We sell EEG headbands to schools and hobby families, and children soon want something real to control. I'd like a kit for a small eight-legged walking spider, for age eight and up. It walks straight ahead while the wearer concentrates and stops when attention lapses. It doesn't need to steer. The child builds the legs and body by hand, without tools or glue. We can close anything greasy or fiddly beforehand. The working legs should stay in view, and a light should show through the body when it's paired. Let them rebuild it with a longer or shorter step too. We expect 20,000 a year.

It has to stay within 190 mm long, 150 wide and 90 high at any point in any of its steps, and weigh under 180 g. In its normal step I want at least 60 mm/s on a table, with the feet lifting 10 mm. It carries nothing, but it should stand a careless 10 N push on its back. It runs on a single 3.7 V lithium cell, draws no more than 0.8 W on average when walking, and lasts 2.5 hours. It charges from an ordinary USB-C lead and talks to the headband over Bluetooth. It's for indoor use at 5 to 35 °C and normal room humidity, and has to pass EN 71 and EN 62115.

We're a toy maker with our own toolroom, moulding presses, blow moulding, pad printing and packing lines. Regular suppliers do circuit boards, sheet metal, springs, turned parts, rubber, die castings and batteries.

The designer's answer:

Positions are x along the body (tail positive), y across it and height, all from the cross shaft.

**What one step asks**

1. **Loads.** At 160 g the spider weighs 1.6 N. A central push makes 11.6 N, or 2.9 N on each of four standing feet. In walking, the hardest work is lifting the body as one set of feet takes over from the other.

2. **One motor and linkages.** Two 9 g servos per leg would weigh 16 × 9 = 144 g, leaving 36 g for everything else. Steering isn't wanted, so one motor turns all eight legs. A Jansen linkage needs six moving links a leg besides its crank. A Klann linkage needs four, which saves 16 pieces per kit.

3. **Leg geometry.** The crank throw is 5.2 mm, the connecting rod 38.5 mm and the shin 42.5 mm. Half a crank turn carries a standing rear foot from x = 52.6 to 74.3 mm, a 21.7 mm step. The foot axis is 30.8 mm below the shaft in mid-stance and 18.6 mm below in mid-swing, so it lifts 12 mm. A second knee hole gives a step of about 31 mm. A second crank radius of 3.8 mm gives about 21.7 × 3.8/5.2 = 16 mm.

**Eight feet from one shaft**

4. **Two side frames.** Each holds a 16-tooth pinion between two 20-tooth crank gears, module 1. Each gear drives one leg from each face, with the pins half a turn apart. Four crank gears thus serve eight legs, and four feet always stand. The crank gears run on their own rims in the plate windows, so they need no axles.

5. **Drive.** A 130-size motor lies lengthwise in the abdomen. A crown stage and two spur stages give 27/9 × 30/9 × 36/9 = 40:1. At 5,400 rpm the cranks turn at 5,400/40 × 16/20 = 108 rpm, or 1.8 turns a second. Speed is 2 × 21.7 × 1.8 = 78 mm/s.

6. **Torque.** Lifting alone takes 1.6 N × about 6 mm per radian × 0.8 = 8 N mm at the shaft. With friction in the plastic pivots I estimate 11 on average and 20 at most. The motor gives 0.7 × 40 × 0.72 = 20 N mm at its rated torque and 58 when stalled. A worm at 40 % efficiency would give only 0.7 × 40 × 0.4 = 11.

7. **Cross shaft.** It is a 3 mm steel hexagon, 102 mm long, which carries torque without keys. Even a 3 mm round inside it sees only 16 × 58/(π × 27) = 11 MPa at stall. The output gear grips it only under its wheel, so the press fit doesn't widen the journals.

**Joints that a child can close**

8. **Bayonet studs.** Screws would need a tool, and snap studs tight enough to hold would be hard to undo. At hip, knee, elbow and upper pivot, two lugs instead pass through a keyhole and lock by turning. The release angles lie outside the working swing. At the elbow one lug is wider, so the lower rocker goes on one way up.

9. **Winged pins.** One moulding serves all 16 crank and lower pivots. Its split stem snaps in, and its wing gives the fingers a grip.

10. **Presses by hand.** Pegs are 0.04 mm under their holes, and only narrow ribs are crushed. I estimate 20 N a peg. Where four pegs join two mouldings, two stand in slots, because mouldings shrink unequally.

11. **Timing by eye.** Dots set each crank to its pinion. When a side is in phase, the lines on hub, plate and crank rims form one row, so no jig is needed.

**A body around the mechanism**

12. **Chassis.** Its 1.7 mm deck carries the cell above and the gearbox below. Four 4 mm posts hold the frames. Under a central push each takes 2.9 N at 31.5 mm from the deck edge: 91 N mm on 6.1 mm³ is 15 MPa, against about 40 for ABS. But the posts stand only 16 mm apart lengthwise. A push at x = 8 puts 10/2 + 0.4 = 5.4 N on each rear post, or 28 MPa, and behind about x = 15 the sum passes 40. The posts must become thicker or stand further apart. A brace ties the frames 26.6 mm below the posts, so they can't splay.

13. **Shell.** Two smoked halves, 1.3 mm thick, meet 4.5 mm above the shaft. Where the waist passes over the cell's cover, it is thinned to about 1 mm. Notches let them close round shaft and posts. The inner crank pins pass 0.8 mm from the abdomen at its widest.

14. **Cell and leads.** The 700 mAh cell lies on foam tape in a trough with a closed floor. If the pouch lay bare, a child who builds the body or opens the shell could pierce it and start a fire. So a 1 mm cover closes the trough, held by two screws that only a tool undoes. It leaves the cell 1 mm to swell, a tenth of its thickness, and its leads a gap 2 mm high. No lead crosses a moving joint. Each lead has its own plug series, so none fits a wrong socket. A resettable fuse protects the supply, and the controller reads a stall from the motor current.

**Making**

- Frames with their gears, chassis, cell cover, pins, clip and brace: injection-moulded blue ABS. Shell and gearbox: smoked ABS. With 32 links in each kit, 640,000 a year, moulding is the clear choice.
- Links: see-through polycarbonate, tough enough for lugs that children twist. Legs and lower rockers part on their middle planes. Pins through the rods and upper rockers form the undersides of the lugs.
- Gearbox gears: acetal and PA6 in turn. The PA6 journals are moulded at 5.36 mm for 5.5 mm seats, as nylon grows in room air.
- Shaft: unleaded hexagon bar, sawn, chamfered and nickel plated.
- Tape: die-cut foam.
- Bought: motor, cell, antenna, connectors, switch, gear pins and screws. The boards are etched and reflowed by a supplier.

**Putting it together**

1. At the works: press pinion and output gear onto their shafts, lay the drive in the gearbox base, grease it, and screw on the cover.
2. Also at the works, so that no child has to lay in a lithium pouch: press the drive under the chassis. Lay in tape and cell, and screw the cover down over them. Lay in the antenna, then the main board, and snap on the clip. Plug in motor and cell.
3. Lay the port board in the lower shell, press the shell on from below and plug in the two jumpers.
4. Time the gears, close each frame, lock on the legs and snap in their pins.
5. Push both sides onto posts and shaft with their lines in one row. Snap in the brace, then press on the upper shell.

For service, two thumbnail notches open the shell. To change the cell, the clip and the main board come off first, then the cover with its two screws. The cell stands 2 mm above the trough, so that fingers can ease it off its tape; whether it comes away undamaged is to be tested.

**Check against the brief**

- Length: met, 153 mm in the normal step and 170 in the long one, of 190 allowed.
- Width: met, 131 mm of 150, over the pin wings.
- Height: met, 80 mm walking and 81 in the long step, of 90.
- Mass: met by estimate, 160 g of 180; to be weighed.
- Speed: met by calculation, 78 mm/s at 3.7 V against 60; to be timed.
- Foot lift: met, 12 mm in mid-swing against 10.
- Longer and shorter step: met in geometry; torque in the long step is to be tested.
- Power: met by calculation against 0.8 W. Even at rated torque the motor takes 0.19 A × 3.7 V = 0.7 W and the electronics 0.1 W. The average torque is about half that.
- Run time: met by calculation, 3.7 × 0.7/0.8 = 3.2 h against 2.5, before ageing and cut-off losses.
- 10 N push: missed by calculation behind about x = 15, until the posts are changed as point 12 says; the shell, its pegs and the leg joints are to be tested.
- Hand assembly: no tools and no loose glue, though the cell's tape and the antenna, laid in at the works, are self-adhesive; peg forces are to be tested with children.
- Legs in view: met. Pairing light through the smoked shell: provided; its brightness is to be tested.
- USB-C and Bluetooth: provided; pairing, walking straight and stopping when attention lapses are to be tested.
- Temperature and humidity: to be tested, above all the nylon journals.
- EN 71 and EN 62115: to be tested.
- 20,000 a year: suits moulding throughout.

The weak spots stay open. Hard feet may slip on a polished table; if they do, they need rubber tips, which aren't in the model yet. The leg pivots run dry, many of them polycarbonate on polycarbonate, and will wear; if a walking test shows too short a life, one link of each pair must change to acetal. Rated torque only equals the estimated peak, so the real peak has to be measured before release; if it is higher, the gearbox needs a higher ratio. With all play taken up, I estimate a gearbox contact ratio of only 1.2.

design.py (build123d, millimetres) builds the pieces and their assembly, and ends with product, the parts list, where each made piece names the folder of its shop programs. Its other words: bodies: what moves as one, the first standing still; joins: how the copies of a body hold; joints: a tree, each at 0 in the pose drawn; holds_by: the pair that keeps a setting, or hand, or load; loops: pins that close a linkage; couples: gears, screws, belts and cables; cables: drawn only; order: each copy with the way it comes from, and how far; show: about six seconds of the product at work; yearly: how many are made in a year; spec: the ratings, loads, sizes and flows of such a product; drives: what moves each axis. Part 1 of 2:

FILE: design.py
"""Spider assembly toy: one motor, two geared side frames and eight Klann legs under a smoked shell."""
import functools
import math
from collections import namedtuple
from itertools import accumulate

from build123d import *

# The head points to -x. All heights are measured from the cross shaft.

DRAFT, FINE_DRAFT, SHUT_OFF = 1, 0.6, 3  # the last on notches and windows, where steel shuts on steel
SLOPE = math.tan(math.radians(DRAFT))
PLAY = 0.2  # running play, on diameter and on faces
SLIP = 0.04  # a peg's body under its hole
CRUSH, CRUSH_RIB, CRUSH_RIBS = 0.1, 0.3, 3  # a pressed peg's ribs: over its hole, their width and number; about 20 N a peg
LEAD, LAND = 0.3, 1.8  # lead-in chamfer, and the straight length of a moulded seat
FLOAT = 0.25  # a slotted seat lets its peg stand so far off each way, as two mouldings shrink unlike
CORNER = 0.7  # inside radius between the walls of gearbox and cell trough

# Leg linkage
CRANK_X, CRANK_R = 18.5, 5.2
LOWER_PIVOT, UPPER_PIVOT = (34, -10), (15.5, 15.5)
ROD_ELBOW, ROD_L = 18, 38.5
LOWER_L, UPPER_L = 18, 29.5
THIGH, SHIN, KNEE_BEND = 27, 42.5, 27
LINK_T, BLADE_T = 2.7, 2.1
HIP_R, EYE_R, RING_R, FOOT_R = 4.6, 4, 4.7, 1.6
RING_H, RING_D = 1, 8.4
LINK_GAP, UPPER_BLADE_T = PLAY / 2, 2.3  # the gap on each face of a link
UPPER_W, ROD_W, LOWER_W, LEG_RIB = 10.4, 7.4, 6.4, 2
LEG_BACK, LEG_BELLY, LEG_SPINE = (33, 2.4), (30, -4.6), (33, -1.3)  # a point on each of the leg's three arcs
STRIDE_HOLE = (20.7, 0.6)  # second knee hole, for the long stride
STUD_D, STUD_CORE = 3.6, 1.3
LUG_SPAN, LUG_T = 5.6, 1.6  # the bayonet lugs that keep each link on its stud
LUGS, ELBOW_LUGS = (1.6, 1.6), (2.4, 1.6)  # their widths; the elbow's wide lug lets its rocker on one way up only
KEYHOLE_SPAN, KEYHOLE_PLAY = 6, 0.3
PLATE_ENTRY, KNEE_ENTRY, ELBOW_ENTRY = 110, 130, 115  # angles at which the lugs pass their keyholes
JOURNAL_D, JOURNAL_L = 6, LINK_T + RING_H + PLAY
STEM_D, STEM_L, STEM_SOLID, STEM_SLIT = 3.4, 7, 2, 1.1  # the winged pins' split stem, as far as its barbs
STEM_BARB, STEM_NOSE, BARB_ROOM = 0.3, 1.2, 3.9  # the barbs spring out in the wider end of the hole
HEAD_T, WING_W, WING_T, WING_H = 1.6, 6.6, 2, 5.5

# Side frames
FRAME_Y, PLATE_T, GEAR_GAP = 46.5, 2, 6
FRAME_HALF = GEAR_GAP / 2 + PLATE_T
OUTER_LIFT, INNER_LIFT = 0.5, 1.9  # stand-off of the links from each plate
PLATE_FOOT, PLATE_TOE, PLATE_FLANK, PLATE_PEAK, PLATE_SADDLE = -16.3, 39.8, (32.2, 6.6), (17, 20.9), 17.5
PLATE_BORDER, PANEL_DEPTH, PANEL_CORNER, PANEL_RIB, FLANK_RIB_ANGLE = 2.2, 0.8, 0.6, 1.6, 22
MARK_W, MARK_DEPTH = 0.8, 0.3  # timing marks
POST_X, POST_Z, POST_D, POST_END = 8, 13, 4, 42.5
SOCKET_D, SOCKET_H, SOCKET_BORE, BOSS_D = 6.6, 5, 3.4, 7.4
SPACER_D, SPACER_H, SPIGOT_D, SPIGOT_L, VENT_D = 8, 3.8, 6, 2.8, 2.8  # where the two plates plug together
BRACE_X, BRACE_Z, BRACE_D, BRACE_BAR, BRACE_END = 10, -13.6, 3.2, 37, 53
COLLAR_D, COLLAR_L, COLLAR_Y = 4.4, 1.2, FRAME_Y - FRAME_HALF - PLAY
NOTCH_NECK, NOTCH_MOUTH, PRONG_SLIT = 2.6, 4, 1.1  # the slit lets a prong pass the neck
SIDE_MODULE, SIDE_FACE = 1, 5.6
PINION_TEETH, PINION_SHIFT, CRANK_TEETH, CRANK_SHIFT = 16, 0.3, 20, 0.25
RIM_D, RIM_BORE, WEB_T, SHORT_CRANK_R = 17.2, 15, 1.6, 3.8
CRANK_HUB_D, CRANK_CORE = 6.4, 2
CRANK_GATES, GATE_DIMPLE = (2.2, (35, 215)), (1.3, 0.4)  # radius and angles; the dimples that sink their scars under the rod
HUB_D, HUB_END, HUB_FLOOR, PINION_RIM_BORE = 6, 6.5, 5.2, 11
HEX_LAND, HEX_PLAY = 6, 0.03  # the straight part of the pinion's hexagon

# Drive
SHAFT_AF, SHAFT_L, SHAFT_GRIP, GRIP_L = 3, 102, 0.08, 3
BOX_MODULE, SMALL_TEETH, BOX_SHIFT = 0.5, 9, 0.45
OUTPUT_TEETH, MIDDLE_TEETH, CROWN_TEETH = 36, 30, 27
# Tooth forms, in modules: addendum, dedendum, thinning for backlash. The gearbox's contact ratio is 1.34, and 1.2 with its bearings' play taken up.
SIDE_FORM, SMALL_FORM, WHEEL_FORM = (0.95, 1.25, 0.1), (0.85, 1.45, 0), (1.15, 1.3, 0.24)
MIDDLE_X = BOX_MODULE * (OUTPUT_TEETH + SMALL_TEETH) / 2
CROWN_X = MIDDLE_X + BOX_MODULE * (MIDDLE_TEETH + SMALL_TEETH) / 2
RATIO = OUTPUT_TEETH * MIDDLE_TEETH * CROWN_TEETH / SMALL_TEETH**3
OUTPUT_FACE, MIDDLE_FACE = (-1.2, 1.8), (2.6, 4.8)
CROWN_TIPS = [(6.5, 1.9), (7, 1.9), (7.5, 2)]  # radius, and the teeth's distance there from the motor's axis
CROWN_D, CROWN_ROOT, CROWN_T, CROWN_BACKLASH = 15.2, 3.05, 1.2, 0.12
AXLE_D, AXLE_L, GEAR_HUB_D, GEAR_END, OUTPUT_JOURNAL = 1.5, 16, 3.3, 5.4, 5.4
OUTPUT_RIM_BORE, OUTPUT_WEB_SINK = 14, 0.7
JOURNAL_SWELL = 0.04  # comes off the output gear's journals, as PA6 grows in room air
GATE_PAD_R, GATE_PAD_D = 3.6, 1.4  # three pads on a gear's web take its gates, clear of the case's bosses
BOX_PLAY, END_PLAY, THRUST_PLAY = 0.1, 0.15, 0.05  # on the gears' bearings, at their ends, and behind the crown gear
CASE_FRONT, CASE_BACK, CASE_HALF, CASE_TOP, CASE_WALL = -12.5, 38.5, 9, 11.3, 1.4
CASE_SCREWS, CASE_DOWELS = [(-9.9, 8.7), (28.5, -8.7)], [(-9.9, -8.7), (28.5, 8.7)]
EAR_X, EAR_Y, EAR_TIP, EAR_T, EAR_HOLE = 9.5, 12, 15, 2.1, 2.6  # ears that press onto the chassis
SCREW_D, SCREW_L = 2, 16
MOTOR_X, MOTOR_D, MOTOR_FLATS, MOTOR_L, MOTOR_CAP = 32.5, 20.1, 15.1, 25, 5  # 130 can motor
MOTOR_BOSS, MOTOR_BOSS_H, MOTOR_SHAFT, MOTOR_SHAFT_L, MOTOR_TAIL = 6.1, 1.7, 2, 8, (9.9, 2.3)
MOTOR_TAB, MOTOR_TAB_OUT = 4, 9.5  # terminals on the flat of the end cap
MOTOR_PINION_X, MOTOR_PINION_L = MOTOR_X - 7, 4.5

# Chassis
DECK_Z = POST_Z
DECK_NOSE, DECK_TAIL, DECK_NECK, DECK_WIDE = -47, 56, 14.8, (16, 17)
TROUGH_FRONT, TROUGH_BACK, TROUGH_HALF, TROUGH_WALL, TROUGH_H = -36, 26, 7.2, 1.3, 8
TROUGH_ROOT = 0.6  # radius between the trough and the deck
CELL_X, CELL_L, CELL_W, CELL_T = -5, 52, 14, 9.5  # 951450 pouch cell with its protection board
TAPE_L, TAPE_W, TAPE_T, TAPE_CORNER, CELL_PLAY = 40, 8, 0.5, 1, 0.5  # foam tape under the cell, and the room at its ends
COVER_T, COVER_SWELL, COVER_SCREWS, COVER_SCREW_L = 1, 1, [(-34.4, 0), (24.4, 5.6)], 8  # the cell's cover, and the room to swell under it
TAB_X, TAB_W = -0.5, 8
CLIP_X, CLIP_Y, CLIP_T, CLIP_W, CLIP_TOP, BARB = -2.5, 10.2, 1.8, 3, 33, 0.7
MOUNTS, MOUNT_D, MOUNT_TUBE = [(-41, 11), (35, 12)], 3, 5.2  # where the lower shell plugs in
TAIL_PEG_X, TAIL_SEAT, PEG_D = 50, 16, 2.4  # where the upper shell plugs in
LEAD_NOTCH_X = -24

# Boards
MAIN_FRONT, MAIN_L, MAIN_W, MAIN_T, MAIN_Z = -5, 40, 20, 1.2, 27.6
MAIN_HOLE, MAIN_HOLE_D = (31.5, 6.2), 2.2
MAIN_SOCKETS = {"switch": (4.2, -1), "motor": (14.2, -1), "cell": (24.2, -1), "charge": (24.2, 1)}
COAX_AT = (1, -4)  # U.FL socket under the board
PORT_NOSE, PORT_BACK, PORT_HALF, PORT_T, PORT_SOCKET_Y = -50.9, -31, 12, 1.6, 4.9
USB_W, USB_H, USB_L, USB_MOUTH = 8.94, 3.16, 7, -52.5  # USB Type-C receptacle, 8.34 x 2.56 inside
SWITCH_X, SWITCH_L, SWITCH_W, SWITCH_H, SWITCH_TRAVEL = -48.8, 6.7, 2.6, 1.4, 1.5
KNOB_L = 4  # stands 1.3 proud of the head, above a USB plug's 6.5 thick grip
PORT_SOCKETS = {"switch": -1, "charge": 1}
# Two-pole wire-to-board sockets. Each lead has a series of its own, so that its plug mates with no other lead's socket
Jack = namedtuple("Jack", "series pitch body pocket tabs setback")  # wide, long and high; the span of its solder tabs; its mouth from the board's edge
JACKS = {
    "cell": Jack("Molex PicoBlade", 1.25, (4.3, 4.2, 3.4), (3.3, 3, 2.4), 7.6, 0),
    "switch": Jack("JST SH", 1, (4, 4.25, 2.9), (3, 3, 2), 4.4, 0.8),
    "motor": Jack("JST GH", 1.25, (5.75, 4.05, 4.25), (3.75, 3, 3.2), 6, 0.8),
    "charge": Jack("JST ZH", 1.5, (6, 6, 3.7), (4.5, 3.5, 2.7), 6.4, 0),
}
PLUG_OUT = 1.4
ANTENNA_AT, ANTENNA_L, ANTENNA_W, ANTENNA_T = (-24.6, -11.6), 28, 4.6, 0.5

# Shell
SEAM, REVEAL, WALL = 4.5, 0.3, 1.3
BELLY_X, BELLY_FRONT, BELLY_BACK, BELLY_HALF, BELLY_BLUNT = 14.5, 30.5, 53, 27.8, 2.75
BACK_H, BACK_LEAN, FLOOR_Z, FLOOR_FULL = 36, -6.5, -16, 3.8
HEAD_RIM = [(-52.8, 0), (-52.3, 7), (-49.7, 13), (-48.2, 17.5), (-46.5, 21.2), (-42, 22.6), (-34, 22.7), (-21, 22.6), (-11, 21), (-4, 14), (-2, 0)]
HEAD_UPPER = [  # height, then half the outline at that height
    (SEAM, HEAD_RIM),
    (8, [(-52.7, 0), (-52.2, 7), (-49.5, 13), (-47.8, 17.2), (-46, 20.7), (-41.7, 22.2), (-34, 22.4), (-21, 22.3), (-11, 20.8), (-4.2, 13.8), (-2.2, 0)]),
    (11.5, [(-52.5, 0), (-51.9, 7), (-49.1, 12.8), (-46.6, 16.1), (-43.6, 18.3), (-40, 20), (-33.5, 21.2), (-21, 21.7), (-11, 20.3), (-4.4, 13.6), (-2.4, 0)]),
    (16, [(-52.3, 0), (-51.4, 6.8), (-48.5, 12.5), (-45.8, 15.3), (-43.1, 17.2), (-39.4, 18.4), (-33, 19.6), (-21, 20.5), (-11, 19.3), (-4.8, 13), (-2.8, 0)]),
    (22, [(-51.8, 0), (-50.9, 6.6), (-48.1, 12), (-45.6, 14.7), (-42.8, 16.3), (-39, 17), (-33, 17.8), (-21, 18.4), (-11.5, 17), (-6, 11.5), (-4, 0)]),
    (25.5, [(-50.6, 0), (-49.8, 6), (-47.4, 11), (-45.1, 13.5), (-42.4, 14.9), (-38.8, 15.6), (-33, 15.9), (-21.5, 16), (-13, 14.3), (-9, 9.5), (-8, 0)]),
    (27.5, [(-47.6, 0), (-46.9, 4.9), (-44.9, 8.9), (-43.1, 10.9), (-40.9, 12), (-38, 12.3), (-33, 12.6), (-23, 12.9), (-17.5, 11.3), (-15.6, 7.3), (-15.4, 0)]),
    (28.3, [(-42, 0), (-41.5, 3.2), (-40.3, 5.6), (-39.2, 6.9), (-37.9, 7.7), (-36.2, 8.2), (-33, 8.4), (-27, 8.5), (-23.4, 7.3), (-22.2, 4.4), (-22, 0)]),
]
HEAD_LOWER = [
    (SEAM, HEAD_RIM),
    (-2, [(-52.5, 0), (-51.9, 7), (-49.4, 13), (-47.9, 17.4), (-46.2, 21), (-41.9, 22.3), (-34, 22.4), (-21, 22.3), (-11, 20.7), (-4.3, 13.8), (-2.3, 0)]),
    (-7.5, [(-51.3, 0), (-50.3, 6.9), (-48.4, 12.8), (-47.4, 17.1), (-45.7, 20.5), (-41.6, 21.8), (-34, 21.9), (-21, 21.8), (-11, 20.2), (-4.7, 13.4), (-2.7, 0)]),
    (-11.5, [(-49.3, 0), (-48.5, 6.6), (-46.6, 12.2), (-45.8, 16), (-44.2, 18.8), (-40.6, 20), (-34, 20.1), (-21, 20), (-11.5, 18.6), (-5.6, 12.4), (-3.6, 0)]),
    (-13.8, [(-46.2, 0), (-45.5, 5.8), (-43.9, 10.4), (-42.8, 13.2), (-41.2, 15.2), (-38.4, 16.2), (-33, 16.4), (-21.5, 16.3), (-12.5, 15), (-7, 10), (-5, 0)]),
    (-14.6, [(-41.5, 0), (-41, 4), (-39.8, 7.2), (-38.8, 9), (-37.4, 10.4), (-35.4, 11.2), (-31.5, 11.4), (-22, 11.3), (-14.5, 10.3), (-9.6, 6.8), (-8, 0)]),
]
FANG_Y, FANG_ROOT = 10.8, -42
FANG_UPPER = [(SEAM, -55.6, 2.8), (10, -55.3, 2.7), (14, -54.3, 2.6), (16.5, -52.6, 2.3), (18, -49.5, 1.9), (18.4, -47, 1.8)]  # height, tip, half width
FANG_LOWER = [(SEAM, -55.6, 2.8), (-0.5, -55.3, 2.7), (-4.5, -54, 2.6), (-7.5, -51.8, 2.4), (-9.4, -48.6, 2), (-10, -46.2, 1.8)]
EYES, EYE_BALL = [(-46.5, 4.3, 26.2), (-41.6, 10.8, 26.3), (-20, 10.8, 26.4)], 2.6
SCOOP_AT, SCOOP_SIZE, SCOOP_FRONT, SCOOP_SWEEP = (-32.5, 31, 35.3), (23, 22.2), -31.5, 0.44
HEAD_PEG = (-24, 18.8)  # joins the shell halves
PRY_X, PRY_W, PRY_H = 44, 8, 1.4  # thumbnail notches under the seam
RIB_T, RIB_ROOT = 1.1, 0.5  # the ribs, and the radius at their roots
GROOVE_W, WINDOW = 4.2, (11.6, 19)  # room for the brace in the belly


# Linkage geometry
def polar(origin, length, angle):
    return origin[0] + length * math.cos(math.radians(angle)), origin[1] + length * math.sin(math.radians(angle))


def bearing(a, b):
    return math.degrees(math.atan2(b[1] - a[1], b[0] - a[0]))


def apex(a, reach_a, b, reach_b):
    """Where two links from a and b meet, left of the line between them."""
    gap = math.dist(a, b)
    return polar(a, reach_a, bearing(a, b) + math.degrees(math.acos((reach_a**2 + gap**2 - reach_b**2) / (2 * reach_a * gap))))


def linkage(crank_angle):
    """The joints of a rear leg, as (x, height)."""
    pin = polar((CRANK_X, 0), CRANK_R, crank_angle)
    elbow = apex(pin, ROD_ELBOW, LOWER_PIVOT, LOWER_L)
    knee = polar(pin, ROD_L, bearing(pin, elbow))
    hip = apex(UPPER_PIVOT, UPPER_L, knee, THIGH)
    return dict(pin=pin, elbow=elbow, knee=knee, hip=hip, foot=polar(knee, SHIN, bearing(hip, knee) - KNEE_BEND), lower=LOWER_PIVOT, upper=UPPER_PIVOT)


SHAFT_Z = FOOT_R - linkage(180)["foot"][1]  # the four inner feet stand on the floor


# Features
def both(x, y):
    return (-x, y), (x, y)


def mirrored(places):
    return [(x, s * y) for x, y in places for s in (-1, 1)]


def turned(*profile, mode=Mode.ADD, slotted=False):
    """Revolves (diameter, z) points about z. Slotted, the shape is drawn out along x."""
    points = [(0, 0, profile[0][1]), *((d / 2, 0, z) for d, z in profile), (0, 0, profile[-1][1])]
    shape = Solid.revolve(Face(Wire.make_polygon(points)), 360, Axis.Z)
    if slotted:
        section = Wire.make_polygon([(-FLOAT, s * d / 2, z) for s in (1, -1) for d, z in profile[::s]])
        shape = Solid.extrude(Face(section), (2 * FLOAT, 0, 0)).fuse(*(Pos(end) * shape for end in both(FLOAT, 0)))
    add(shape, mode=mode)


def boss(d, root, tip, draft=DRAFT, mode=Mode.ADD, slotted=False):
    """A drafted round boss or cored hole, d across at its tip."""
    turned((d + 2 * abs(tip - root) * math.tan(math.radians(draft)), root), (d, tip), mode=mode, slotted=slotted)


def peg(d, root, tip, free=0):
    """A peg with a lead-in, shaped like its seat, whose mouth lies free from the root."""
    way, length, straight = math.copysign(1, tip - root), abs(tip - root) - LEAD, free + LEAD + LAND
    nose = d - 2 * SLOPE * max(length - straight, 0)
    steps = [(d, 0), *([(d, straight)] if length > straight else []), (nose, length), (nose - 2 * LEAD, length + LEAD)]
    turned(*((size, root + way * z) for size, z in steps))


def ribbed_peg(hole, root, tip, free=0, slotted=False):
    """A peg for a press fit by hand: its body slips in, and only its fine ribs are crushed. In a slot along x, one rib bears on each flank."""
    way, length = math.copysign(1, tip - root), abs(tip - root) - LEAD
    peg(hole - SLIP, root, tip, free)
    crest, core, start = (hole + CRUSH) / 2, hole / 2 - 0.2, max(free - 1, 0)
    steps = [(core, start), (crest, start), (crest, min(free + LEAD + LAND, length - 0.5)), (core, length)]
    rib = Face(Wire.make_polygon([(r, 0, root + way * z) for r, z in steps]))
    angle = math.degrees(CRUSH_RIB / crest)
    count, first = (2, 90) if slotted else (CRUSH_RIBS, 0)
    with PolarLocations(0, count, start_angle=first - angle / 2):
        add(Solid.revolve(rib, angle, Axis.Z))


def seat(d, mouth, floor, slotted=False):
    """A hole with a lead-in and a straight land."""
    way, depth = math.copysign(1, floor - mouth), abs(floor - mouth)
    rest = max(depth - LEAD - LAND, 0)
    steps = [(d + 2 * LEAD, 0), (d, LEAD), *([(d, LEAD + LAND)] if rest else []), (d - 2 * SLOPE * rest, depth)]
    turned(*((size, mouth + way * z) for size, z in steps), mode=Mode.SUBTRACT, slotted=slotted)


def pin_seat(mouth, back):
    """A winged pin's seat. Behind it the hole is wider, for the barbs."""
    step = mouth + math.copysign(STEM_L, back - mouth)
    seat(STEM_D, mouth, step)
    boss(BARB_ROOM, back, step, draft=FINE_DRAFT, mode=Mode.SUBTRACT)


def bore(d, low, high):
    """A straight through hole with a lead-in at both ends."""
    turned((d + 2 * LEAD, low), (d, low + LEAD), (d, high - LEAD), (d + 2 * LEAD, high), mode=Mode.SUBTRACT)


def block(x0, x1, y0, y1, root, tip, draft=DRAFT, mode=Mode.ADD):
    """A drafted block, x0 to x1 by y0 to y1 at its tip."""
    grow = abs(tip - root) * math.tan(math.radians(draft))
    (x0, x1), (y0, y1) = sorted((x0, x1)), sorted((y0, y1))
    ends = [Wire.make_polygon([(x0 - g, y0 - g, z), (x1 + g, y0 - g, z), (x1 + g, y1 + g, z), (x0 - g, y1 + g, z)]) for g, z in ((grow, root), (0, tip))]
    add(Solid.make_loft(ends, ruled=True), mode=mode)


def timing_line(x0, x1, face):
    block(x0, x1, -MARK_W / 2, MARK_W / 2, face, face - MARK_DEPTH, draft=20, mode=Mode.SUBTRACT)


def timing_dot(face):
    boss(MARK_W - 0.2, face, face - MARK_DEPTH, draft=20, mode=Mode.SUBTRACT)


def lug_outline(span, widths, z, angle):
    """Two lugs, or their slots; the first points along angle."""
    with BuildSketch(Plane.XY.offset(z), mode=Mode.PRIVATE) as outline:
        for turn, width in zip((0, 180), widths):
            with Locations(Rot(0, 0, angle + turn) * Pos(span / 4 - 0.25, 0)):
                RectangleRounded(span / 2 + 0.5, width, 0.5)
    return outline.sketch.face()


def lug_windows(face, angle=0, lugs=LUGS):
    """The two openings through which the mould forms the undersides of a stud's lugs."""
    under = face + LINK_T + PLAY
    with BuildPart(mode=Mode.PRIVATE) as windows:
        for s, width in zip((1, -1), lugs):
            block(s * 0.3, s * (LUG_SPAN / 2 + 0.1), -width / 2 - 0.1, width / 2 + 0.1, 0, under, draft=FINE_DRAFT)
        turned((STUD_D - 0.16, 0), (STUD_D - 0.04, under), mode=Mode.SUBTRACT)
    return [window.rotate(Axis.Z, angle) for window in windows.solids()]


def lug_stud(face, angle=0, lugs=LUGS):
    """A bayonet stud for one link, on a piece that reaches from z = 0 to face."""
    under = face + LINK_T + PLAY
    turned((STUD_D, face), (STUD_D, under), (STUD_D - 0.1, under + LUG_T))
    add(lug_windows(face, angle, lugs), mode=Mode.SUBTRACT)
    add(Solid.extrude(lug_outline(LUG_SPAN, lugs, under, angle), (0, 0, LUG_T)))
    boss(STUD_CORE, under + LUG_T, face + 1, mode=Mode.SUBTRACT)


def keyhole(low, high, angle=0, lugs=LUGS):
    bore(STUD_D + PLAY, low, high)
    add(Solid.extrude(lug_outline(KEYHOLE_SPAN, [w + KEYHOLE_PLAY for w in lugs], low, angle), (0, 0, high - low)), mode=Mode.SUBTRACT)


def involute(angle):
    return math.tan(angle) - angle


def tooth_angle(module, teeth, shift, thinning, r):
    """Half the angle that a 20 degree involute tooth takes up at radius r."""
    pressure, pitch_r = math.radians(20), module * teeth / 2
    half = (math.pi / 2 + 2 * shift * math.tan(pressure) - thinning) / teeth
    return math.degrees(half + involute(pressure) - involute(math.acos(min(pitch_r * math.cos(pressure) / r, 1))))


def gear(module, teeth, shift, form, z=0, turn=0):
    """A spur gear's outline, with a tooth at angle turn."""
    (addendum, dedendum, thinning), pitch_r = form, module * teeth / 2
    root, tip = pitch_r + module * (shift - dedendum), pitch_r + module * (shift + addendum)
    start = max(root, pitch_r * math.cos(math.radians(20)))
    radii, step, edges = (start, (2 * start + tip) / 3, tip), 360 / teeth, []
    point = lambda r, angle: (*polar((0, 0), r, angle), z)
    half = lambda r: tooth_angle(module, teeth, shift, thinning, r)
    for k in range(teeth):
        middle, foot = turn + k * step, half(start)
        rise, fall = ([point(r, middle + side * half(r)) for r in radii] for side in (-1, 1))
        edges += [Edge.make_three_point_arc(*rise), Edge.make_line(rise[2], fall[2]), Edge.make_three_point_arc(*fall[::-1])]
        low = min(root + start * math.radians(step / 2 - foot), start)  # radial flanks reach down to a full-round root
        ends = point(low, middle + foot), point(low, middle + step - foot)
        edges += [Edge.make_three_point_arc(ends[0], point(root, middle + step / 2), ends[1]) if low > root else Edge.make_line(*ends)]
        if low < start:
            edges += [Edge.make_line(fall[0], ends[0]), Edge.make_line(ends[1], point(start, middle + step - foot))]
    return Face(Wire(edges))


def small_gear(z=0):
    return gear(BOX_MODULE, SMALL_TEETH, BOX_SHIFT, SMALL_FORM, z)


def large_gear(teeth, z):
    return gear(BOX_MODULE, teeth, -BOX_SHIFT, WHEEL_FORM, z)


def hexagon(af, z):
    return Wire.make_polygon([(*polar((0, 0), af / math.sqrt(3), 60 * k), z) for k in range(6)])


def hex_bore(*sections):
    """A hexagonal hole through (across flats, z) sections."""
    add(Solid.make_loft([hexagon(*s) for s in sections], ruled=True), mode=Mode.SUBTRACT)


# Legs
def make_leg():
    foot = polar((THIGH, 0), SHIN, -KNEE_BEND)
    with BuildPart() as leg:
        with BuildSketch():
            with BuildLine():
                back = ThreePointArc(polar((0, 0), HIP_R - 0.1, 100), LEG_BACK, polar(foot, FOOT_R, 42))
                toe = ThreePointArc(back @ 1, polar(foot, FOOT_R, -45), polar(foot, FOOT_R, -128))
                belly = ThreePointArc(toe @ 1, LEG_BELLY, polar((0, 0), HIP_R - 0.1, -85))
                Line(belly @ 1, back @ 0)
            make_face()
        extrude(amount=BLADE_T / 2, both=True)
        with BuildSketch():
            SlotArc(Edge.make_three_point_arc((0, 0), LEG_SPINE, polar(foot, 1, 138)), LEG_RIB)
            Circle(HIP_R)
            with Locations((THIGH, 0), STRIDE_HOLE):
                Circle(EYE_R - 0.2)
        extrude(amount=LINK_T / 2, both=True)
        keyhole(-LINK_T / 2, LINK_T / 2)
        with Locations((THIGH, 0), STRIDE_HOLE):
            keyhole(-LINK_T / 2, LINK_T / 2, KNEE_ENTRY)
    return leg.part


def make_upper_rocker():
    with BuildPart() as rocker:
        with BuildSketch():
            with BuildLine():
                root, tip = polar((0, 0), EYE_R, 100), polar((UPPER_L, 0), EYE_R + 0.3, 82)
                ThreePointArc(root, (UPPER_L / 2, UPPER_W / 2), tip)
                mirror(about=Plane.XZ)
                ThreePointArc(root, (-EYE_R, 0), (root[0], -root[1]))
                ThreePointArc(tip, (UPPER_L + EYE_R + 0.3, 0), (tip[0], -tip[1]))
            make_face()
        extrude(amount=UPPER_BLADE_T)
        for x, r in ((0, EYE_R), (UPPER_L, EYE_R + 0.3)):
            with Locations((x, 0)):
                boss(2 * r - 0.3, UPPER_BLADE_T, LINK_T, draft=10)
        keyhole(0, LINK_T)
        with Locations((UPPER_L, 0)):
            lug_stud(LINK_T)
    return rocker.part


def make_rod():
    with BuildPart() as rod:
        with BuildSketch():
            with Locations((ROD_L / 2, 0)):
                Rectangle(ROD_L, ROD_W)
        extrude(amount=BLADE_T)
        turned((2 * RING_R, 0), (2 * RING_R, LINK_T), (RING_D, LINK_T), (RING_D, LINK_T + RING_H))
        bore(JOURNAL_D + PLAY, 0, LINK_T + RING_H)
        with Locations((ROD_ELBOW, 0), (ROD_L, 0)):
            turned((2 * EYE_R, 0), (2 * EYE_R, LINK_T))
        with Locations((ROD_ELBOW, 0)):
            lug_stud(LINK_T, lugs=ELBOW_LUGS)
        with Locations((ROD_L, 0)):
            lug_stud(LINK_T)
    return rod.part


def make_lower_rocker():
    """Turned over, it passes the elbow's lugs only above the rod, where the rod's ring and knee stud keep it."""
    half, ring = LINK_T / 2, (LINK_T + RING_H) / 2
    with BuildPart() as rocker:
        with BuildSketch():
            with Locations((LOWER_L / 2, 0)):
                Rectangle(LOWER_L, LOWER_W)
        extrude(amount=BLADE_T / 2, both=True)
        with BuildSketch():
            Circle(EYE_R)
            with Locations(Rot(0, 0, -ELBOW_ENTRY) * Pos(EYE_R, 0)):
                RectangleRounded(1.6, 2.4, 0.3)  # tab that marks the keyhole's narrow slot
            with Locations((LOWER_L, 0)):
                Circle(RING_R)
        extrude(amount=half, both=True)
        keyhole(-half, half, 180 - ELBOW_ENTRY, ELBOW_LUGS)
        with Locations((LOWER_L, 0)):
            turned((RING_D, -ring), (RING_D, ring))
            bore(JOURNAL_D + PLAY, -ring, ring)
    return rocker.part


def make_winged_pin():
    """One pin for cranks and lower pivots. Its shoulder stops on z = 0; the split stem below snaps in with about 5 N and pulls out with 25 to 40."""
    stem, head = STEM_D - SLIP, JOURNAL_L + HEAD_T
    neck = stem - 2 * SLOPE * (STEM_L - LEAD - LAND)
    barb = [(0, neck, 0), (STEM_BARB, neck, STEM_BARB * math.tan(math.radians(30))), (STEM_BARB, neck, 0.4), (0, neck - 2 * LEAD, STEM_NOSE)]  # offset, diameter, depth
    with BuildPart() as pin:
        turned((JOURNAL_D - 2 * LEAD, 0), (JOURNAL_D, LEAD), (JOURNAL_D, JOURNAL_L), (RING_D, JOURNAL_L), (RING_D, head - 0.4), (RING_D - 0.8, head))
        with BuildPart() as wing:
            block(-WING_W / 2, WING_W / 2, -WING_T / 2, WING_T / 2, head, head + WING_H)
            fillet(wing.edges().group_by(Axis.Z)[-1].filter_by(Axis.Y), 1.8)
            fillet([e for e in wing.edges() if e.center().Z > head + 0.1 and abs(e.center().Y) > WING_T / 4], 0.3)
        turned((stem, 0), (stem, -LEAD - LAND), (neck, -STEM_L))
        for s in (-1, 1):
            with BuildPart():
                loft([Face(Wire.make_circle(d / 2, Plane((s * x, 0, -STEM_L - depth)))) for x, d, depth in barb], ruled=True)
                split(bisect_by=Plane((s * STEM_BARB, 0, 0), z_dir=(s, 0, 0)))
        with BuildSketch(Plane.XZ):
            with Locations((0, -STEM_SOLID - STEM_L)):
                SlotOverall(2 * STEM_L, STEM_SLIT, rotation=90)
        extrude(amount=STEM_D, both=True, mode=Mode.SUBTRACT)
        for s in (-1, 1):
            with Locations(Plane((0, 0, JOURNAL_L / 2), x_dir=(1, 0, 0), z_dir=(0, s, 0))):
                block(-0.7, 0.7, -0.9, 0.9, JOURNAL_D / 2, 0.7, mode=Mode.SUBTRACT)  # cores the journal
    return pin.part


PIVOT_RISE = LINK_T + LINK_GAP - RING_H / 2  # the lower pivot's boss, above the stand-off


# Side frames
def plate_outline():
    with BuildSketch() as outline:
        with BuildLine():
            flanks = [ThreePointArc((s * PLATE_TOE, PLATE_FOOT), (s * PLATE_FLANK[0], PLATE_FLANK[1]), (s * PLATE_PEAK[0], PLATE_PEAK[1])) for s in (-1, 1)]
            ThreePointArc(flanks[0] @ 1, (0, PLATE_SADDLE), flanks[1] @ 1)
            Line(flanks[0] @ 0, flanks[1] @ 0)
        make_face()
        fillet(outline.vertices().group_by(Axis.Y)[0], 7)
        fillet(outline.vertices().group_by(Axis.Y)[-1], 3)
    return outline.sketch


def rounded(face, radius):
    return Face(face.outer_wire().offset_2d(-radius).offset_2d(radius))


def side_plate(lift, neck):
    """What both plates share: z = 0 is the face towards the gears, and the links lie beyond PLATE_T + lift."""
    outline, top = plate_outline(), PLATE_T + lift
    with BuildPart() as plate:
        extrude(outline, amount=PLATE_T)
        with BuildSketch(Plane.XY.offset(PLATE_T), mode=Mode.PRIVATE) as panels:
            offset(outline, amount=-PLATE_BORDER)
            for places, r in ((both(CRANK_X, 0), 10.6), (both(POST_X, POST_Z), 5.6), (both(*UPPER_PIVOT), 5.8), (both(*LOWER_PIVOT), 5.8), (both(BRACE_X, BRACE_Z), 3.8), ([(0, 0)], 4.8)):
                with Locations(*places):
                    Circle(r, mode=Mode.SUBTRACT)
            for s in (-1, 1):  # ribs from each crank's ring to the hub, the notch and the flank
                for x, y in ((0, 0), (BRACE_X, BRACE_Z), polar((CRANK_X, 0), CRANK_X, FLANK_RIB_ANGLE)):
                    SlotArc(Edge.make_line((s * CRANK_X, 0), (s * x, y)), PANEL_RIB, mode=Mode.SUBTRACT)
        for panel in (f for f in panels.sketch.faces() if f.area > 10):
            extrude(rounded(panel, PANEL_CORNER), amount=PANEL_DEPTH, dir=(0, 0, -1), mode=Mode.SUBTRACT)
        with BuildSketch():
            with Locations(*both(BRACE_X, BRACE_Z)):
                Circle((BRACE_D + PLAY) / 2)
                mouth = PLATE_FOOT - BRACE_Z
                Polygon((-neck / 2, 0), (-neck / 2, -1.5), (-NOTCH_MOUTH / 2, mouth), (NOTCH_MOUTH / 2, mouth), (neck / 2, -1.5), (neck / 2, 0), align=None)
        extrude(amount=PLATE_T, mode=Mode.SUBTRACT)
        fillet([e for e in plate.edges().filter_by(Axis.Z) if abs(e.center().Y - PLATE_FOOT) < 0.01 and abs(e.center().X) < CRANK_X], 1)
        with Locations(*both(CRANK_X, 0)):
            bore(RIM_D + PLAY, 0, PLATE_T)
        bore(HUB_D + PLAY, 0, PLATE_T)
        with Locations(*both(*UPPER_PIVOT)):
            boss(2 * EYE_R, PLATE_T, top)
        for s in (-1, 1):
            block(s * (POST_X + 1), s * (UPPER_PIVOT[0] - 2), POST_Z - 0.6, POST_Z + 2.6, PLATE_T, top)
        with Locations(*both(POST_X, POST_Z)):
            boss(SOCKET_D, PLATE_T, PLATE_T + SOCKET_H)
            turned((SOCKET_D + 1.2, PLATE_T), (SOCKET_D + 0.5, PLATE_T + 0.15), (SOCKET_D, PLATE_T + 0.7))  # blend at its root
        with Locations(*both(*LOWER_PIVOT)):
            boss(BOSS_D, PLATE_T, top + PIVOT_RISE)
        for s in (-1, 1):
            with Locations((s * UPPER_PIVOT[0], UPPER_PIVOT[1])):
                lug_stud(top, s * PLATE_ENTRY)
    return plate.part


# The two upper spigots locate the plates on each other; the lower two stand in slots that point at them
SPIGOTS = (both(POST_X, POST_Z), False), ([Pos(x, z) * Rot(0, 0, bearing((0, POST_Z), (x, z))) for x, z in both(*LOWER_PIVOT)], True)


def make_inner_plate():
    floor = SPIGOT_L + PLAY - SPACER_H
    with BuildPart() as plate:
        add(side_plate(INNER_LIFT, BRACE_D + PLAY))
        for places, slotted in SPIGOTS:
            with Locations(*places):
                boss(SPACER_D, 0, -SPACER_H, slotted=slotted)
                seat(SPIGOT_D, -SPACER_H, floor, slotted)
        with Locations(*both(POST_X, POST_Z)):
            seat(POST_D, PLATE_T + SOCKET_H, PLATE_T / 2)
            boss(VENT_D, floor, PLATE_T / 2, mode=Mode.SUBTRACT)
        with Locations(*both(*LOWER_PIVOT)):
            seat(STEM_D, PLATE_T + INNER_LIFT + PIVOT_RISE, floor)  # the pin's barbs catch on the floor of the spigot's seat
    return plate.part


def make_outer_plate():
    root = SPACER_H - GEAR_GAP
    tip = root - SPIGOT_L
    with BuildPart() as plate:
        add(side_plate(OUTER_LIFT, NOTCH_NECK))
        for places, slotted in SPIGOTS:
            with Locations(*places):
                boss(SPACER_D, 0, root)
                ribbed_peg(SPIGOT_D, root, tip, slotted=slotted)
        with Locations(*both(POST_X, POST_Z)):
            boss(VENT_D, tip, PLATE_T / 2, mode=Mode.SUBTRACT)
            boss(SOCKET_BORE, PLATE_T + SOCKET_H, PLATE_T / 2, mode=Mode.SUBTRACT)
        with Locations(*both(*LOWER_PIVOT)):
            pin_seat(PLATE_T + OUTER_LIFT + PIVOT_RISE, tip)
        for s in (-1, 1):
            timing_line(s * (HUB_D / 2 + 1), s * (CRANK_X - RIM_D / 2 - 1), PLATE_T)
    return plate.part


# Timing: the gears are laid in with their dots together, each crank's dotted tooth in a dotted gap of the pinion.
# Closed, a side is in phase when the lines on hub, plate and crank rims make one; both sides go on the shaft so.
def make_side_pinion():
    """+z faces away from the body; the shaft ends in its blind hexagon."""
    with BuildPart() as pinion:
        extrude(gear(SIDE_MODULE, PINION_TEETH, PINION_SHIFT, SIDE_FORM, turn=180 / PINION_TEETH), amount=SIDE_FACE / 2, both=True)
        for s in (-1, 1):
            boss(PINION_RIM_BORE, s * SIDE_FACE / 2, s * WEB_T / 2, mode=Mode.SUBTRACT)
            turned((HUB_D + 0.06, 0), (HUB_D - 0.08, s * (HUB_END - LEAD)), (HUB_D - 2 * LEAD, s * HUB_END))
        fit = SHAFT_AF + HEX_PLAY
        hex_bore((SHAFT_AF + 0.8, -HUB_END), (SHAFT_AF + 0.2, 0.5 - HUB_END), (fit, HUB_FLOOR - HEX_LAND), (fit, HUB_FLOOR))
        with Locations(*both(PINION_RIM_BORE / 2 + MARK_W, 0)):
            timing_dot(SIDE_FACE / 2)
        for s in (-1, 1):
            timing_line(s * MARK_W, s * HUB_D / 2, HUB_END)
    return pinion.part


CRANK_FACES = {1: FRAME_HALF + OUTER_LIFT, -1: -FRAME_HALF - INNER_LIFT}


def crank_holes(side):
    """Each hole takes a pin from one face only, so the two pins stand half a turn apart. The inner holes give a shorter step."""
    return (side * CRANK_R, 0), (0, side * SHORT_CRANK_R)


def make_crank_gear():
    """+z faces away from the body, and -x is timed to the pinion."""
    with BuildPart() as crank:
        loft([gear(SIDE_MODULE, CRANK_TEETH, CRANK_SHIFT - 0.1 * abs(s), SIDE_FORM, s * SIDE_FACE / 2) for s in (-1, 0, 1)], ruled=True)  # drafted both ways
        for s, face in CRANK_FACES.items():
            turned((RIM_D + 0.1, 0), (RIM_D - 0.06, s * (FRAME_HALF - LEAD)), (RIM_D - 2 * LEAD, s * FRAME_HALF))
            boss(RIM_BORE - 0.2, s * FRAME_HALF, s * WEB_T / 2, mode=Mode.SUBTRACT)
            with Locations(*crank_holes(1), *crank_holes(-1)):
                boss(BARB_ROOM + 1.9, 0, face)
            boss(CRANK_HUB_D, 0, face if s < 0 else FRAME_HALF - 0.2)
        for s, face in CRANK_FACES.items():
            with Locations(*crank_holes(s)):
                pin_seat(face, CRANK_FACES[-s])
            boss(CRANK_CORE, face, 0, draft=FINE_DRAFT, mode=Mode.SUBTRACT)
        with Locations(*(polar((0, 0), CRANK_GATES[0], angle) for angle in CRANK_GATES[1])):
            boss(GATE_DIMPLE[0], CRANK_FACES[-1], CRANK_FACES[-1] + GATE_DIMPLE[1], draft=10, mode=Mode.SUBTRACT)
        with Locations((-SIDE_MODULE * CRANK_TEETH / 2, 0)):
            timing_dot(SIDE_FACE / 2)
        timing_line(-RIM_D / 2, -CRANK_R - BARB_ROOM / 2 + 0.1, CRANK_FACES[1])
    return crank.part


def make_brace():
    """Two A-frames joined at their tips. Collars keep each inner plate at its distance; the split ends snap into the outer plates and hold them on."""
    outside = FRAME_Y + FRAME_HALF + PLAY
    prong = [(BRACE_D, BRACE_BAR - 1.8)]
    for start in (COLLAR_Y - COLLAR_L, COLLAR_Y + PLATE_T + 2 * PLAY):
        prong += [(BRACE_D, start), (COLLAR_D, start), (COLLAR_D, start + COLLAR_L), (BRACE_D, start + COLLAR_L)]
    prong += [(BRACE_D, outside), (COLLAR_D - 0.4, outside), (COLLAR_D - 0.4, BRACE_END - 0.5), (BRACE_D, BRACE_END)]
    with BuildPart() as brace:
        for s in (-1, 1):
            with BuildSketch():
                SlotCenterPoint((0, 0), (s * BRACE_X, BRACE_BAR), BRACE_D - 0.6)
                with Locations((0, s * BRACE_BAR)):
                    Rectangle(2 * BRACE_X, BRACE_D - 0.8)
            extrude(amount=1.2, both=True)
        with Locations(*(Plane((x, 0, 0), z_dir=(0, s, 0)) for x, s in mirrored(both(BRACE_X, 1)))):
            turned(*prong)
        for x, s in mirrored(both(BRACE_X, 1)):
            block(x - PRONG_SLIT / 2, x + PRONG_SLIT / 2, s * (COLLAR_Y + PLATE_T), s * (BRACE_END + 1), -COLLAR_D, COLLAR_D, draft=0, mode=Mode.SUBTRACT)
    return brace.part


# Drive
def make_cross_shaft():
    corners = SHAFT_AF * 2 / math.sqrt(3)
    with BuildPart() as shaft:
        extrude(Face(hexagon(SHAFT_AF, 0)), amount=SHAFT_L / 2, both=True)
        turned((corners - 1, -SHAFT_L / 2), (corners + 1, 1 - SHAFT_L / 2), (corners + 1, SHAFT_L / 2 - 1), (corners - 1, SHAFT_L / 2), mode=Mode.INTERSECT)
    return shaft.part


def make_output_gear():
    """It grips the shaft under its wheel only, so that the press fit doesn't widen the journals."""
    low, high = OUTPUT_FACE
    with BuildPart() as wheel:
        extrude(large_gear(OUTPUT_TEETH, low), amount=high - low)
        for s, face in ((-1, low), (1, high)):
            boss(OUTPUT_RIM_BORE, face, face - s * OUTPUT_WEB_SINK, mode=Mode.SUBTRACT)
            boss(OUTPUT_JOURNAL + 0.7, 0, s * (GEAR_END + 0.6))
            peg(OUTPUT_JOURNAL - JOURNAL_SWELL, s * (GEAR_END + 0.6), s * CASE_HALF)
        mouth, grip = SHAFT_AF + 0.2, SHAFT_AF - SHAFT_GRIP
        hex_bore((mouth, -CASE_HALF), (grip, -GRIP_L / 2), (grip, GRIP_L / 2), (mouth, CASE_HALF))
    return wheel.part


def axle_bore():
    turned((AXLE_D + BOX_PLAY, -GEAR_END), (AXLE_D + BOX_PLAY, GEAR_END), mode=Mode.SUBTRACT)


def gate_pads(web, end):
    with PolarLocations(GATE_PAD_R, 3):
        boss(GATE_PAD_D, web, end, draft=10)


def make_middle_gear():
    low, high = MIDDLE_FACE
    with BuildPart() as wheel:
        extrude(large_gear(MIDDLE_TEETH, low), amount=high - low)
        extrude(small_gear(low), amount=OUTPUT_FACE[0] - LEAD - low)
        boss(GEAR_HUB_D, OUTPUT_FACE[0] - LEAD, -GEAR_END, draft=FINE_DRAFT)
        boss(GEAR_HUB_D, high, GEAR_END)
        gate_pads(high, GEAR_END)
        axle_bore()
    return wheel.part


def crown_section(r, top):
    """A crown tooth at radius r: the rack that rolls with the motor pinion there."""
    rolling = r * SMALL_TEETH / CROWN_TEETH
    flank = math.tan(math.acos(BOX_MODULE * SMALL_TEETH / 2 * math.cos(math.radians(20)) / rolling))
    half = rolling * math.radians(180 / SMALL_TEETH - tooth_angle(BOX_MODULE, SMALL_TEETH, BOX_SHIFT, SMALL_FORM[2], rolling)) - CROWN_BACKLASH / 2
    tip, root = (half + (depth - rolling) * flank for depth in (top, CROWN_ROOT))
    return Wire.make_polygon([(r, -root, -CROWN_ROOT), (r, root, -CROWN_ROOT), (r, tip, -top), (r, -tip, -top)])


def make_crown_gear():
    """Pushed back on its boss and tipped on its pin, it keeps a contact ratio of 1.2 at mid face."""
    with BuildPart() as crown:
        turned((CROWN_D, -CROWN_ROOT - CROWN_T), (CROWN_D, -CROWN_ROOT))
        with PolarLocations(0, CROWN_TEETH):
            add(Solid.make_loft([crown_section(*tip) for tip in CROWN_TIPS], ruled=True))
        low, high = MIDDLE_FACE[0] - 0.5, MIDDLE_FACE[1]
        boss(BOX_MODULE * (SMALL_TEETH + 2.8), -CROWN_ROOT, low)
        extrude(small_gear(low), amount=high - low)
        boss(GEAR_HUB_D, high, GEAR_END)
        boss(GEAR_HUB_D, -CROWN_ROOT - CROWN_T, -GEAR_END)
        gate_pads(-CROWN_ROOT - CROWN_T, -GEAR_END)
        axle_bore()
    return crown.part


def make_motor_pinion():
    with BuildPart() as pinion:
        extrude(small_gear(), amount=MOTOR_PINION_L)
        turned((MOTOR_SHAFT - 0.04, 0), (MOTOR_SHAFT - 0.04, MOTOR_PINION_L), mode=Mode.SUBTRACT)
    return pinion.part


CASE_INSIDE = CASE_HALF - CASE_WALL


def case_body(inset, back):
    """Half the gearbox as a solid with rounded edges, inset from its outside and square at x = back."""
    top = CASE_HALF - inset
    narrow = inset + top * SLOPE
    with BuildPart(mode=Mode.PRIVATE) as body:
        block(CASE_FRONT + narrow, back - top * SLOPE, narrow - CASE_TOP, CASE_TOP - narrow, 0, top)
        fillet([e for e in body.edges() if e.center().Z > 1 and e.center().X < back - 1], CORNER + CASE_WALL - inset)
    return body.part

def case_half(up, crown_play):
    """What both gearbox halves share: they meet on z = 0, and up is the sign of y towards the chassis."""
    with BuildPart() as half:
        add(case_body(0, CASE_BACK))
        top = CASE_TOP - 0.3
        ear = (6.4, 0, CASE_INSIDE - CORNER), (6.4, 0, CASE_HALF), (3.4, 0.1, EAR_TIP)  # half its length, its draft, height
        add(Solid.make_loft([Wire.make_polygon([(EAR_X + a * reach, up * (top - edge if b else top - EAR_T + edge), z) for a, b in ((-1, 0), (1, 0), (1, 1), (-1, 1))]) for reach, edge, z in ear], ruled=True))
        fillet(half.edges().group_by(Axis.Z)[-1].filter_by(Axis.Y), 2)
        with BuildPart(mode=Mode.SUBTRACT) as room:
            inner = CASE_TOP - CASE_WALL - 0.15
            block(CASE_FRONT + CASE_WALL + 0.15, MOTOR_X - CASE_WALL - 0.2, -inner, inner, 0, CASE_INSIDE)
            fillet([e for e in room.edges() if e.center().Z > 1], CORNER)
        with BuildSketch(Plane.YZ.offset(MOTOR_X), mode=Mode.PRIVATE) as can:
            Circle(MOTOR_D / 2 + 0.05)
            Rectangle(2 * MOTOR_D, 2 * CASE_INSIDE, mode=Mode.INTERSECT)
        with BuildPart(mode=Mode.SUBTRACT):
            extrude(can.sketch, amount=CASE_BACK - MOTOR_X)
            block(MOTOR_X, CASE_BACK + 1, -MOTOR_D, MOTOR_D, 0, CASE_HALF, draft=0, mode=Mode.INTERSECT)
            split(bisect_by=Plane((MOTOR_X, 0, 0), z_dir=(1, 0, -0.6 * SLOPE)))
        with Locations(Plane.YZ):
            turned((MOTOR_BOSS + 0.1, MOTOR_X - 2), (MOTOR_BOSS + 0.1, MOTOR_X + 1), mode=Mode.SUBTRACT)
        with Locations(*((x, up * z) for x, z in CASE_SCREWS + CASE_DOWELS)):
            turned((4.3, 0), (4.46, CASE_INSIDE), (4.4, CASE_HALF))  # it rises through the rounded edge, as a flat seat
        for x, play in ((MIDDLE_X, END_PLAY), (CROWN_X, crown_play)):
            with Locations((x, 0)):
                boss(4, CASE_INSIDE, GEAR_END + play)
                seat(AXLE_D, GEAR_END + play, AXLE_L / 2 + 0.05)
        boss(OUTPUT_JOURNAL + 2.6, CASE_INSIDE, GEAR_END + 0.6 + END_PLAY)
        seat(OUTPUT_JOURNAL + BOX_PLAY, GEAR_END + 0.6 + END_PLAY, CASE_HALF)
        with Locations(Plane((EAR_X, 0, EAR_Y), z_dir=(0, up, 0))):
            seat(EAR_HOLE, top, top - EAR_T - 0.1)
    return half.part


def make_gearbox_base():
    end = MOTOR_X + MOTOR_L + 0.25
    with BuildPart() as base:
        add(case_half(-1, 2 * END_PLAY - THRUST_PLAY))
        block(CASE_BACK - 1, end + CASE_WALL, -6, 6, CASE_INSIDE, CASE_HALF, draft=0)  # strap along the motor
        block(end + 0.05, end + CASE_WALL - 0.05, -4.5, 4.5, CASE_INSIDE, MOTOR_TAIL[0] / 2 + 0.3, draft=0.7)  # hook behind its end cap
        with Locations(*((x, -z) for x, z in CASE_SCREWS)):
            seat(0.8 * SCREW_D, 0, SCREW_L - CASE_HALF + 0.7)
        with Locations(*((x, -z) for x, z in CASE_DOWELS)):
            peg(1.9, 0, -2.5)
            boss(1.6, CASE_HALF, 1.5, mode=Mode.SUBTRACT)
    return base.part


def make_gearbox_cover():
    with BuildPart() as cover:
        add(case_half(1, THRUST_PLAY))
        with Locations(*CASE_SCREWS):
            boss(SCREW_D + 0.1, 0, CASE_HALF, draft=FINE_DRAFT, mode=Mode.SUBTRACT)
        with Locations(*CASE_DOWELS):
            seat(2, 0, 6)
    return cover.part


def motor_section(width, top, length):
    with BuildSketch(Plane.XY.offset(top), mode=Mode.PRIVATE) as outline:
        Circle(width / 2)
        Rectangle(width + 1, MOTOR_FLATS + width - MOTOR_D, mode=Mode.INTERSECT)
    extrude(outline.sketch, -length)


def make_motor():
    with BuildPart() as motor:
        motor_section(MOTOR_D, 0, MOTOR_L - MOTOR_CAP)
        fillet(motor.faces().sort_by(Axis.Z)[-1].edges(), 0.9)
        motor_section(MOTOR_D - 1, MOTOR_CAP - MOTOR_L, MOTOR_CAP)
        turned((MOTOR_TAIL[0], -MOTOR_L - MOTOR_TAIL[1]), (MOTOR_TAIL[0], -MOTOR_L), (MOTOR_BOSS, -MOTOR_L + 1), (MOTOR_BOSS, MOTOR_BOSS_H))
        turned((MOTOR_SHAFT + 0.04, -2.6), (MOTOR_SHAFT + 0.04, MOTOR_BOSS_H), mode=Mode.SUBTRACT)
        with Locations(*both(MOTOR_TAB, 0)):
            block(-1, 1, 0, -MOTOR_TAB_OUT, MOTOR_CAP / 2 - MOTOR_L - 0.2, MOTOR_CAP / 2 - MOTOR_L + 0.2, draft=0)
    return motor.part


def make_motor_shaft():
    # The knurl under the pinion, 2.15 across, is drawn plain
    with BuildPart() as shaft:
        turned((MOTOR_SHAFT, -2.5), (MOTOR_SHAFT, MOTOR_SHAFT_L - 0.2), (MOTOR_SHAFT - 0.4, MOTOR_SHAFT_L))
    return shaft.part


def make_gear_pin():
    with BuildPart() as pin:
        turned((AXLE_D - 0.3, 0), (AXLE_D, 0.15), (AXLE_D, AXLE_L - 0.15), (AXLE_D - 0.3, AXLE_L))
    return pin.part


def make_screw(length=SCREW_L):
    with BuildPart() as screw:
        turned((0.4, -length), (SCREW_D, 1.6 - length), (SCREW_D, 0), (3.8, 0), (3.8, 0.96), (2.6, 1.66))
        for angle in (0, 90):
            with Locations(Rot(0, 0, angle)):
                block(-0.5, 0.5, -0.15, 0.15, 1.7, 0.6, draft=8, mode=Mode.SUBTRACT)
    return screw.part


def make_cover_screw():
    return make_screw(COVER_SCREW_L)


# Chassis
PORT_TOP, MAIN_TOP, CELL_Z = SEAM + PORT_T, MAIN_Z + MAIN_T, DECK_Z + TAPE_T
MOUNT_MOUTHS = PORT_TOP, SEAM  # the front tubes hold the port board down
MOUNT_SLOTS = False, True  # they also locate the lower shell, and the rear ones are slotted lengthwise


def make_chassis():
    """The cell is laid in on its tape, and its cover is screwed down on the trough."""
    outside, rim = TROUGH_HALF + TROUGH_WALL, DECK_Z + TROUGH_H
    with BuildPart() as chassis:
        with BuildSketch(Plane.XY.offset(DECK_Z)) as deck:
            with BuildLine():
                Polyline((DECK_NOSE, 0), (DECK_NOSE, DECK_NECK), (-14, DECK_NECK))
                Spline((-14, DECK_NECK), DECK_WIDE, (42, 13), (DECK_TAIL, 0), tangents=((1, 0), (0, -1)))
                mirror(about=Plane.XZ)
            make_face()
            fillet([v for v in deck.vertices().group_by(Axis.X)[0] if abs(v.Y) > 1], 6)
        extrude(amount=CASE_TOP - DECK_Z)
        block(TROUGH_FRONT, TROUGH_BACK, -outside, outside, DECK_Z, rim, draft=FINE_DRAFT)
        fillet(chassis.faces().filter_by(Axis.Z).sort_by(Axis.Z)[1].inner_wires()[0].edges(), TROUGH_ROOT)
        # four posts, each with a shallow flute
        for s in (-1, 1):
            with Locations(*(Plane((x, 0, POST_Z), z_dir=(0, s, 0)) for x in (-POST_X, POST_X))):
                ribbed_peg(POST_D, TROUGH_HALF + 0.6, POST_END, free=FRAME_Y - FRAME_HALF - SOCKET_H - TROUGH_HALF - 0.6)
        block(-12, 12, -EAR_TIP - 0.3, EAR_TIP + 0.3, CASE_TOP, CASE_TOP - 1, draft=0, mode=Mode.SUBTRACT)
        for x, y in mirrored(both(POST_X, 1)):
            block(x - 0.6, x + 0.6, y * 20, y * 33, POST_Z + POST_D, POST_Z + POST_D / 2 - 0.4, draft=2, mode=Mode.SUBTRACT)
        # cell trough
        front, back = (CELL_X + s * (CELL_L / 2 + CELL_PLAY) for s in (-1, 1))
        for start, end in ((TROUGH_FRONT + TROUGH_WALL, front - TROUGH_WALL), (front, back), (back + TROUGH_WALL, TROUGH_BACK - TROUGH_WALL)):
            with BuildPart(mode=Mode.SUBTRACT) as pocket:
                block(start, end, -TROUGH_HALF, TROUGH_HALF, rim, DECK_Z, draft=FINE_DRAFT)
                fillet([e for e in pocket.edges() if e.center().Z < rim - 1], CORNER)
        block(back - 1, TROUGH_BACK + 1, -2, 2, rim, DECK_Z + 5, mode=Mode.SUBTRACT)  # for the cell's leads
        for s in (-1, 1):
            # a tab on each side carries the front of the board
            block(TAB_X - TAB_W / 2, TAB_X + TAB_W / 2, s * (TROUGH_HALF + 0.3), s * (outside + 0.1), DECK_Z, MAIN_Z, draft=FINE_DRAFT)
            block(CLIP_X - CLIP_W / 2 - 0.1, CLIP_X + CLIP_W / 2 + 0.1, s * (CLIP_Y - 0.9), s * (CLIP_Y + CLIP_T + 0.1), CASE_TOP, DECK_Z, mode=Mode.SUBTRACT)
            block(LEAD_NOTCH_X - 1.4, LEAD_NOTCH_X + 1.4, s * (DECK_NECK - 0.9), s * (DECK_NECK + 1), CASE_TOP, DECK_Z, mode=Mode.SUBTRACT)
            block(19, 28, s * 9.8, s * 12.2, CASE_TOP, DECK_Z, mode=Mode.SUBTRACT)
        block(DECK_NOSE + 2, DECK_NOSE + 5.5, -6.5, 6.5, CASE_TOP, DECK_Z, mode=Mode.SUBTRACT)
        block(TROUGH_FRONT - 3.8, TROUGH_FRONT - 1.2, -4.5, 4.5, CASE_TOP, DECK_Z, mode=Mode.SUBTRACT)
        with Locations(*mirrored([MAIN_HOLE])):
            boss(3.6, DECK_Z, MAIN_Z)
            ribbed_peg(MAIN_HOLE_D, MAIN_Z, MAIN_TOP + 1)
        with Locations(*mirrored([(EAR_X, EAR_Y)])):
            ribbed_peg(EAR_HOLE, CASE_TOP, CASE_TOP - EAR_T - 0.8)
        for mount, mouth, slotted in zip(MOUNTS, MOUNT_MOUTHS, MOUNT_SLOTS):
            with Locations(*mirrored([mount])):
                boss(MOUNT_TUBE, CASE_TOP, mouth)
                seat(MOUNT_D, mouth, DECK_Z, slotted)
        with Locations((TAIL_PEG_X, 0)):
            boss(PEG_D + 2.6, DECK_Z, TAIL_SEAT)
            seat(PEG_D, TAIL_SEAT, CASE_TOP)
        with Locations(*COVER_SCREWS):
            boss(2 * SCREW_D, DECK_Z, rim)
            seat(0.8 * SCREW_D, rim, rim + COVER_T - COVER_SCREW_L - 0.5)
    return chassis.part


def make_cell_cover():
    """It closes the trough before the main board goes on. A tongue at its back leaves the cell's leads only a low gap."""
    rim, roof, half = DECK_Z + TROUGH_H, CELL_Z + CELL_T + COVER_SWELL, TROUGH_HALF
    front, back = (CELL_X + s * (CELL_L / 2 + CELL_PLAY) for s in (-1, 1))
    with BuildPart() as cover:
        block(front - 0.8, back + 0.8, -half - 1.2, half + 1.2, rim, roof + COVER_T)
        for x, y in COVER_SCREWS:
            block(x - 2.6, x + 2.6, y - 2.5, y + 2.5, rim, rim + COVER_T)
        with BuildPart(mode=Mode.SUBTRACT) as room:
            block(front, back, -half, half, rim, roof)
            fillet([e for e in room.edges() if rim + 1 < e.center().Z < roof - 0.3], CORNER)
        block(back + 0.1, back + 0.8, -1.7, 1.7, rim + 0.5, rim - 0.9)
        for s in (-1, 1):  # round the tabs that carry the main board
            block(TAB_X - TAB_W / 2 - 0.3, TAB_X + TAB_W / 2 + 0.3, s * half, s * (half + 3), rim - 1, roof + COVER_T + 1, mode=Mode.SUBTRACT)
        with Locations(*COVER_SCREWS):
            boss(SCREW_D + 0.1, rim, rim + COVER_T, draft=FINE_DRAFT, mode=Mode.SUBTRACT)
    return cover.part


def make_clip():
    """Drawn flat: x runs across the body, y upward."""
    outside, hook = CLIP_Y + CLIP_T, CASE_TOP - 0.3
    with BuildPart() as clip:
        with BuildSketch() as outline:
            with Locations((0, hook - 3)):
                Rectangle(2 * outside, CLIP_TOP - hook + 3, align=(Align.CENTER, Align.MIN))
                Rectangle(2 * CLIP_Y, CLIP_TOP - hook + 3 - CLIP_T, align=(Align.CENTER, Align.MIN), mode=Mode.SUBTRACT)
            fillet(outline.vertices().group_by(Axis.Y)[-2], 2)
            fillet(outline.vertices().group_by(Axis.Y)[-1], 2 + CLIP_T)
            for s in (-1, 1):
                Polygon(*[(s * outside, hook - 3), (s * (outside + BARB), hook - 0.5), (s * (outside + BARB), hook), (s * outside, hook)][::s], align=None)
                with Locations((s * CLIP_Y, MAIN_TOP + 0.6)):
                    Rectangle(2.6, 1.2)  # bears on the board
        extrude(amount=CLIP_W / 2, both=True)
    return clip.part


# Electrics
def make_main_board():
    with BuildPart() as board:
        with BuildSketch():
            with Locations((MAIN_FRONT + MAIN_L / 2, 0)):
                RectangleRounded(MAIN_L, MAIN_W, 1)
            with Locations(*mirrored([MAIN_HOLE])):
                Circle(MAIN_HOLE_D / 2, mode=Mode.SUBTRACT)
        extrude(amount=MAIN_T)
    return board.part
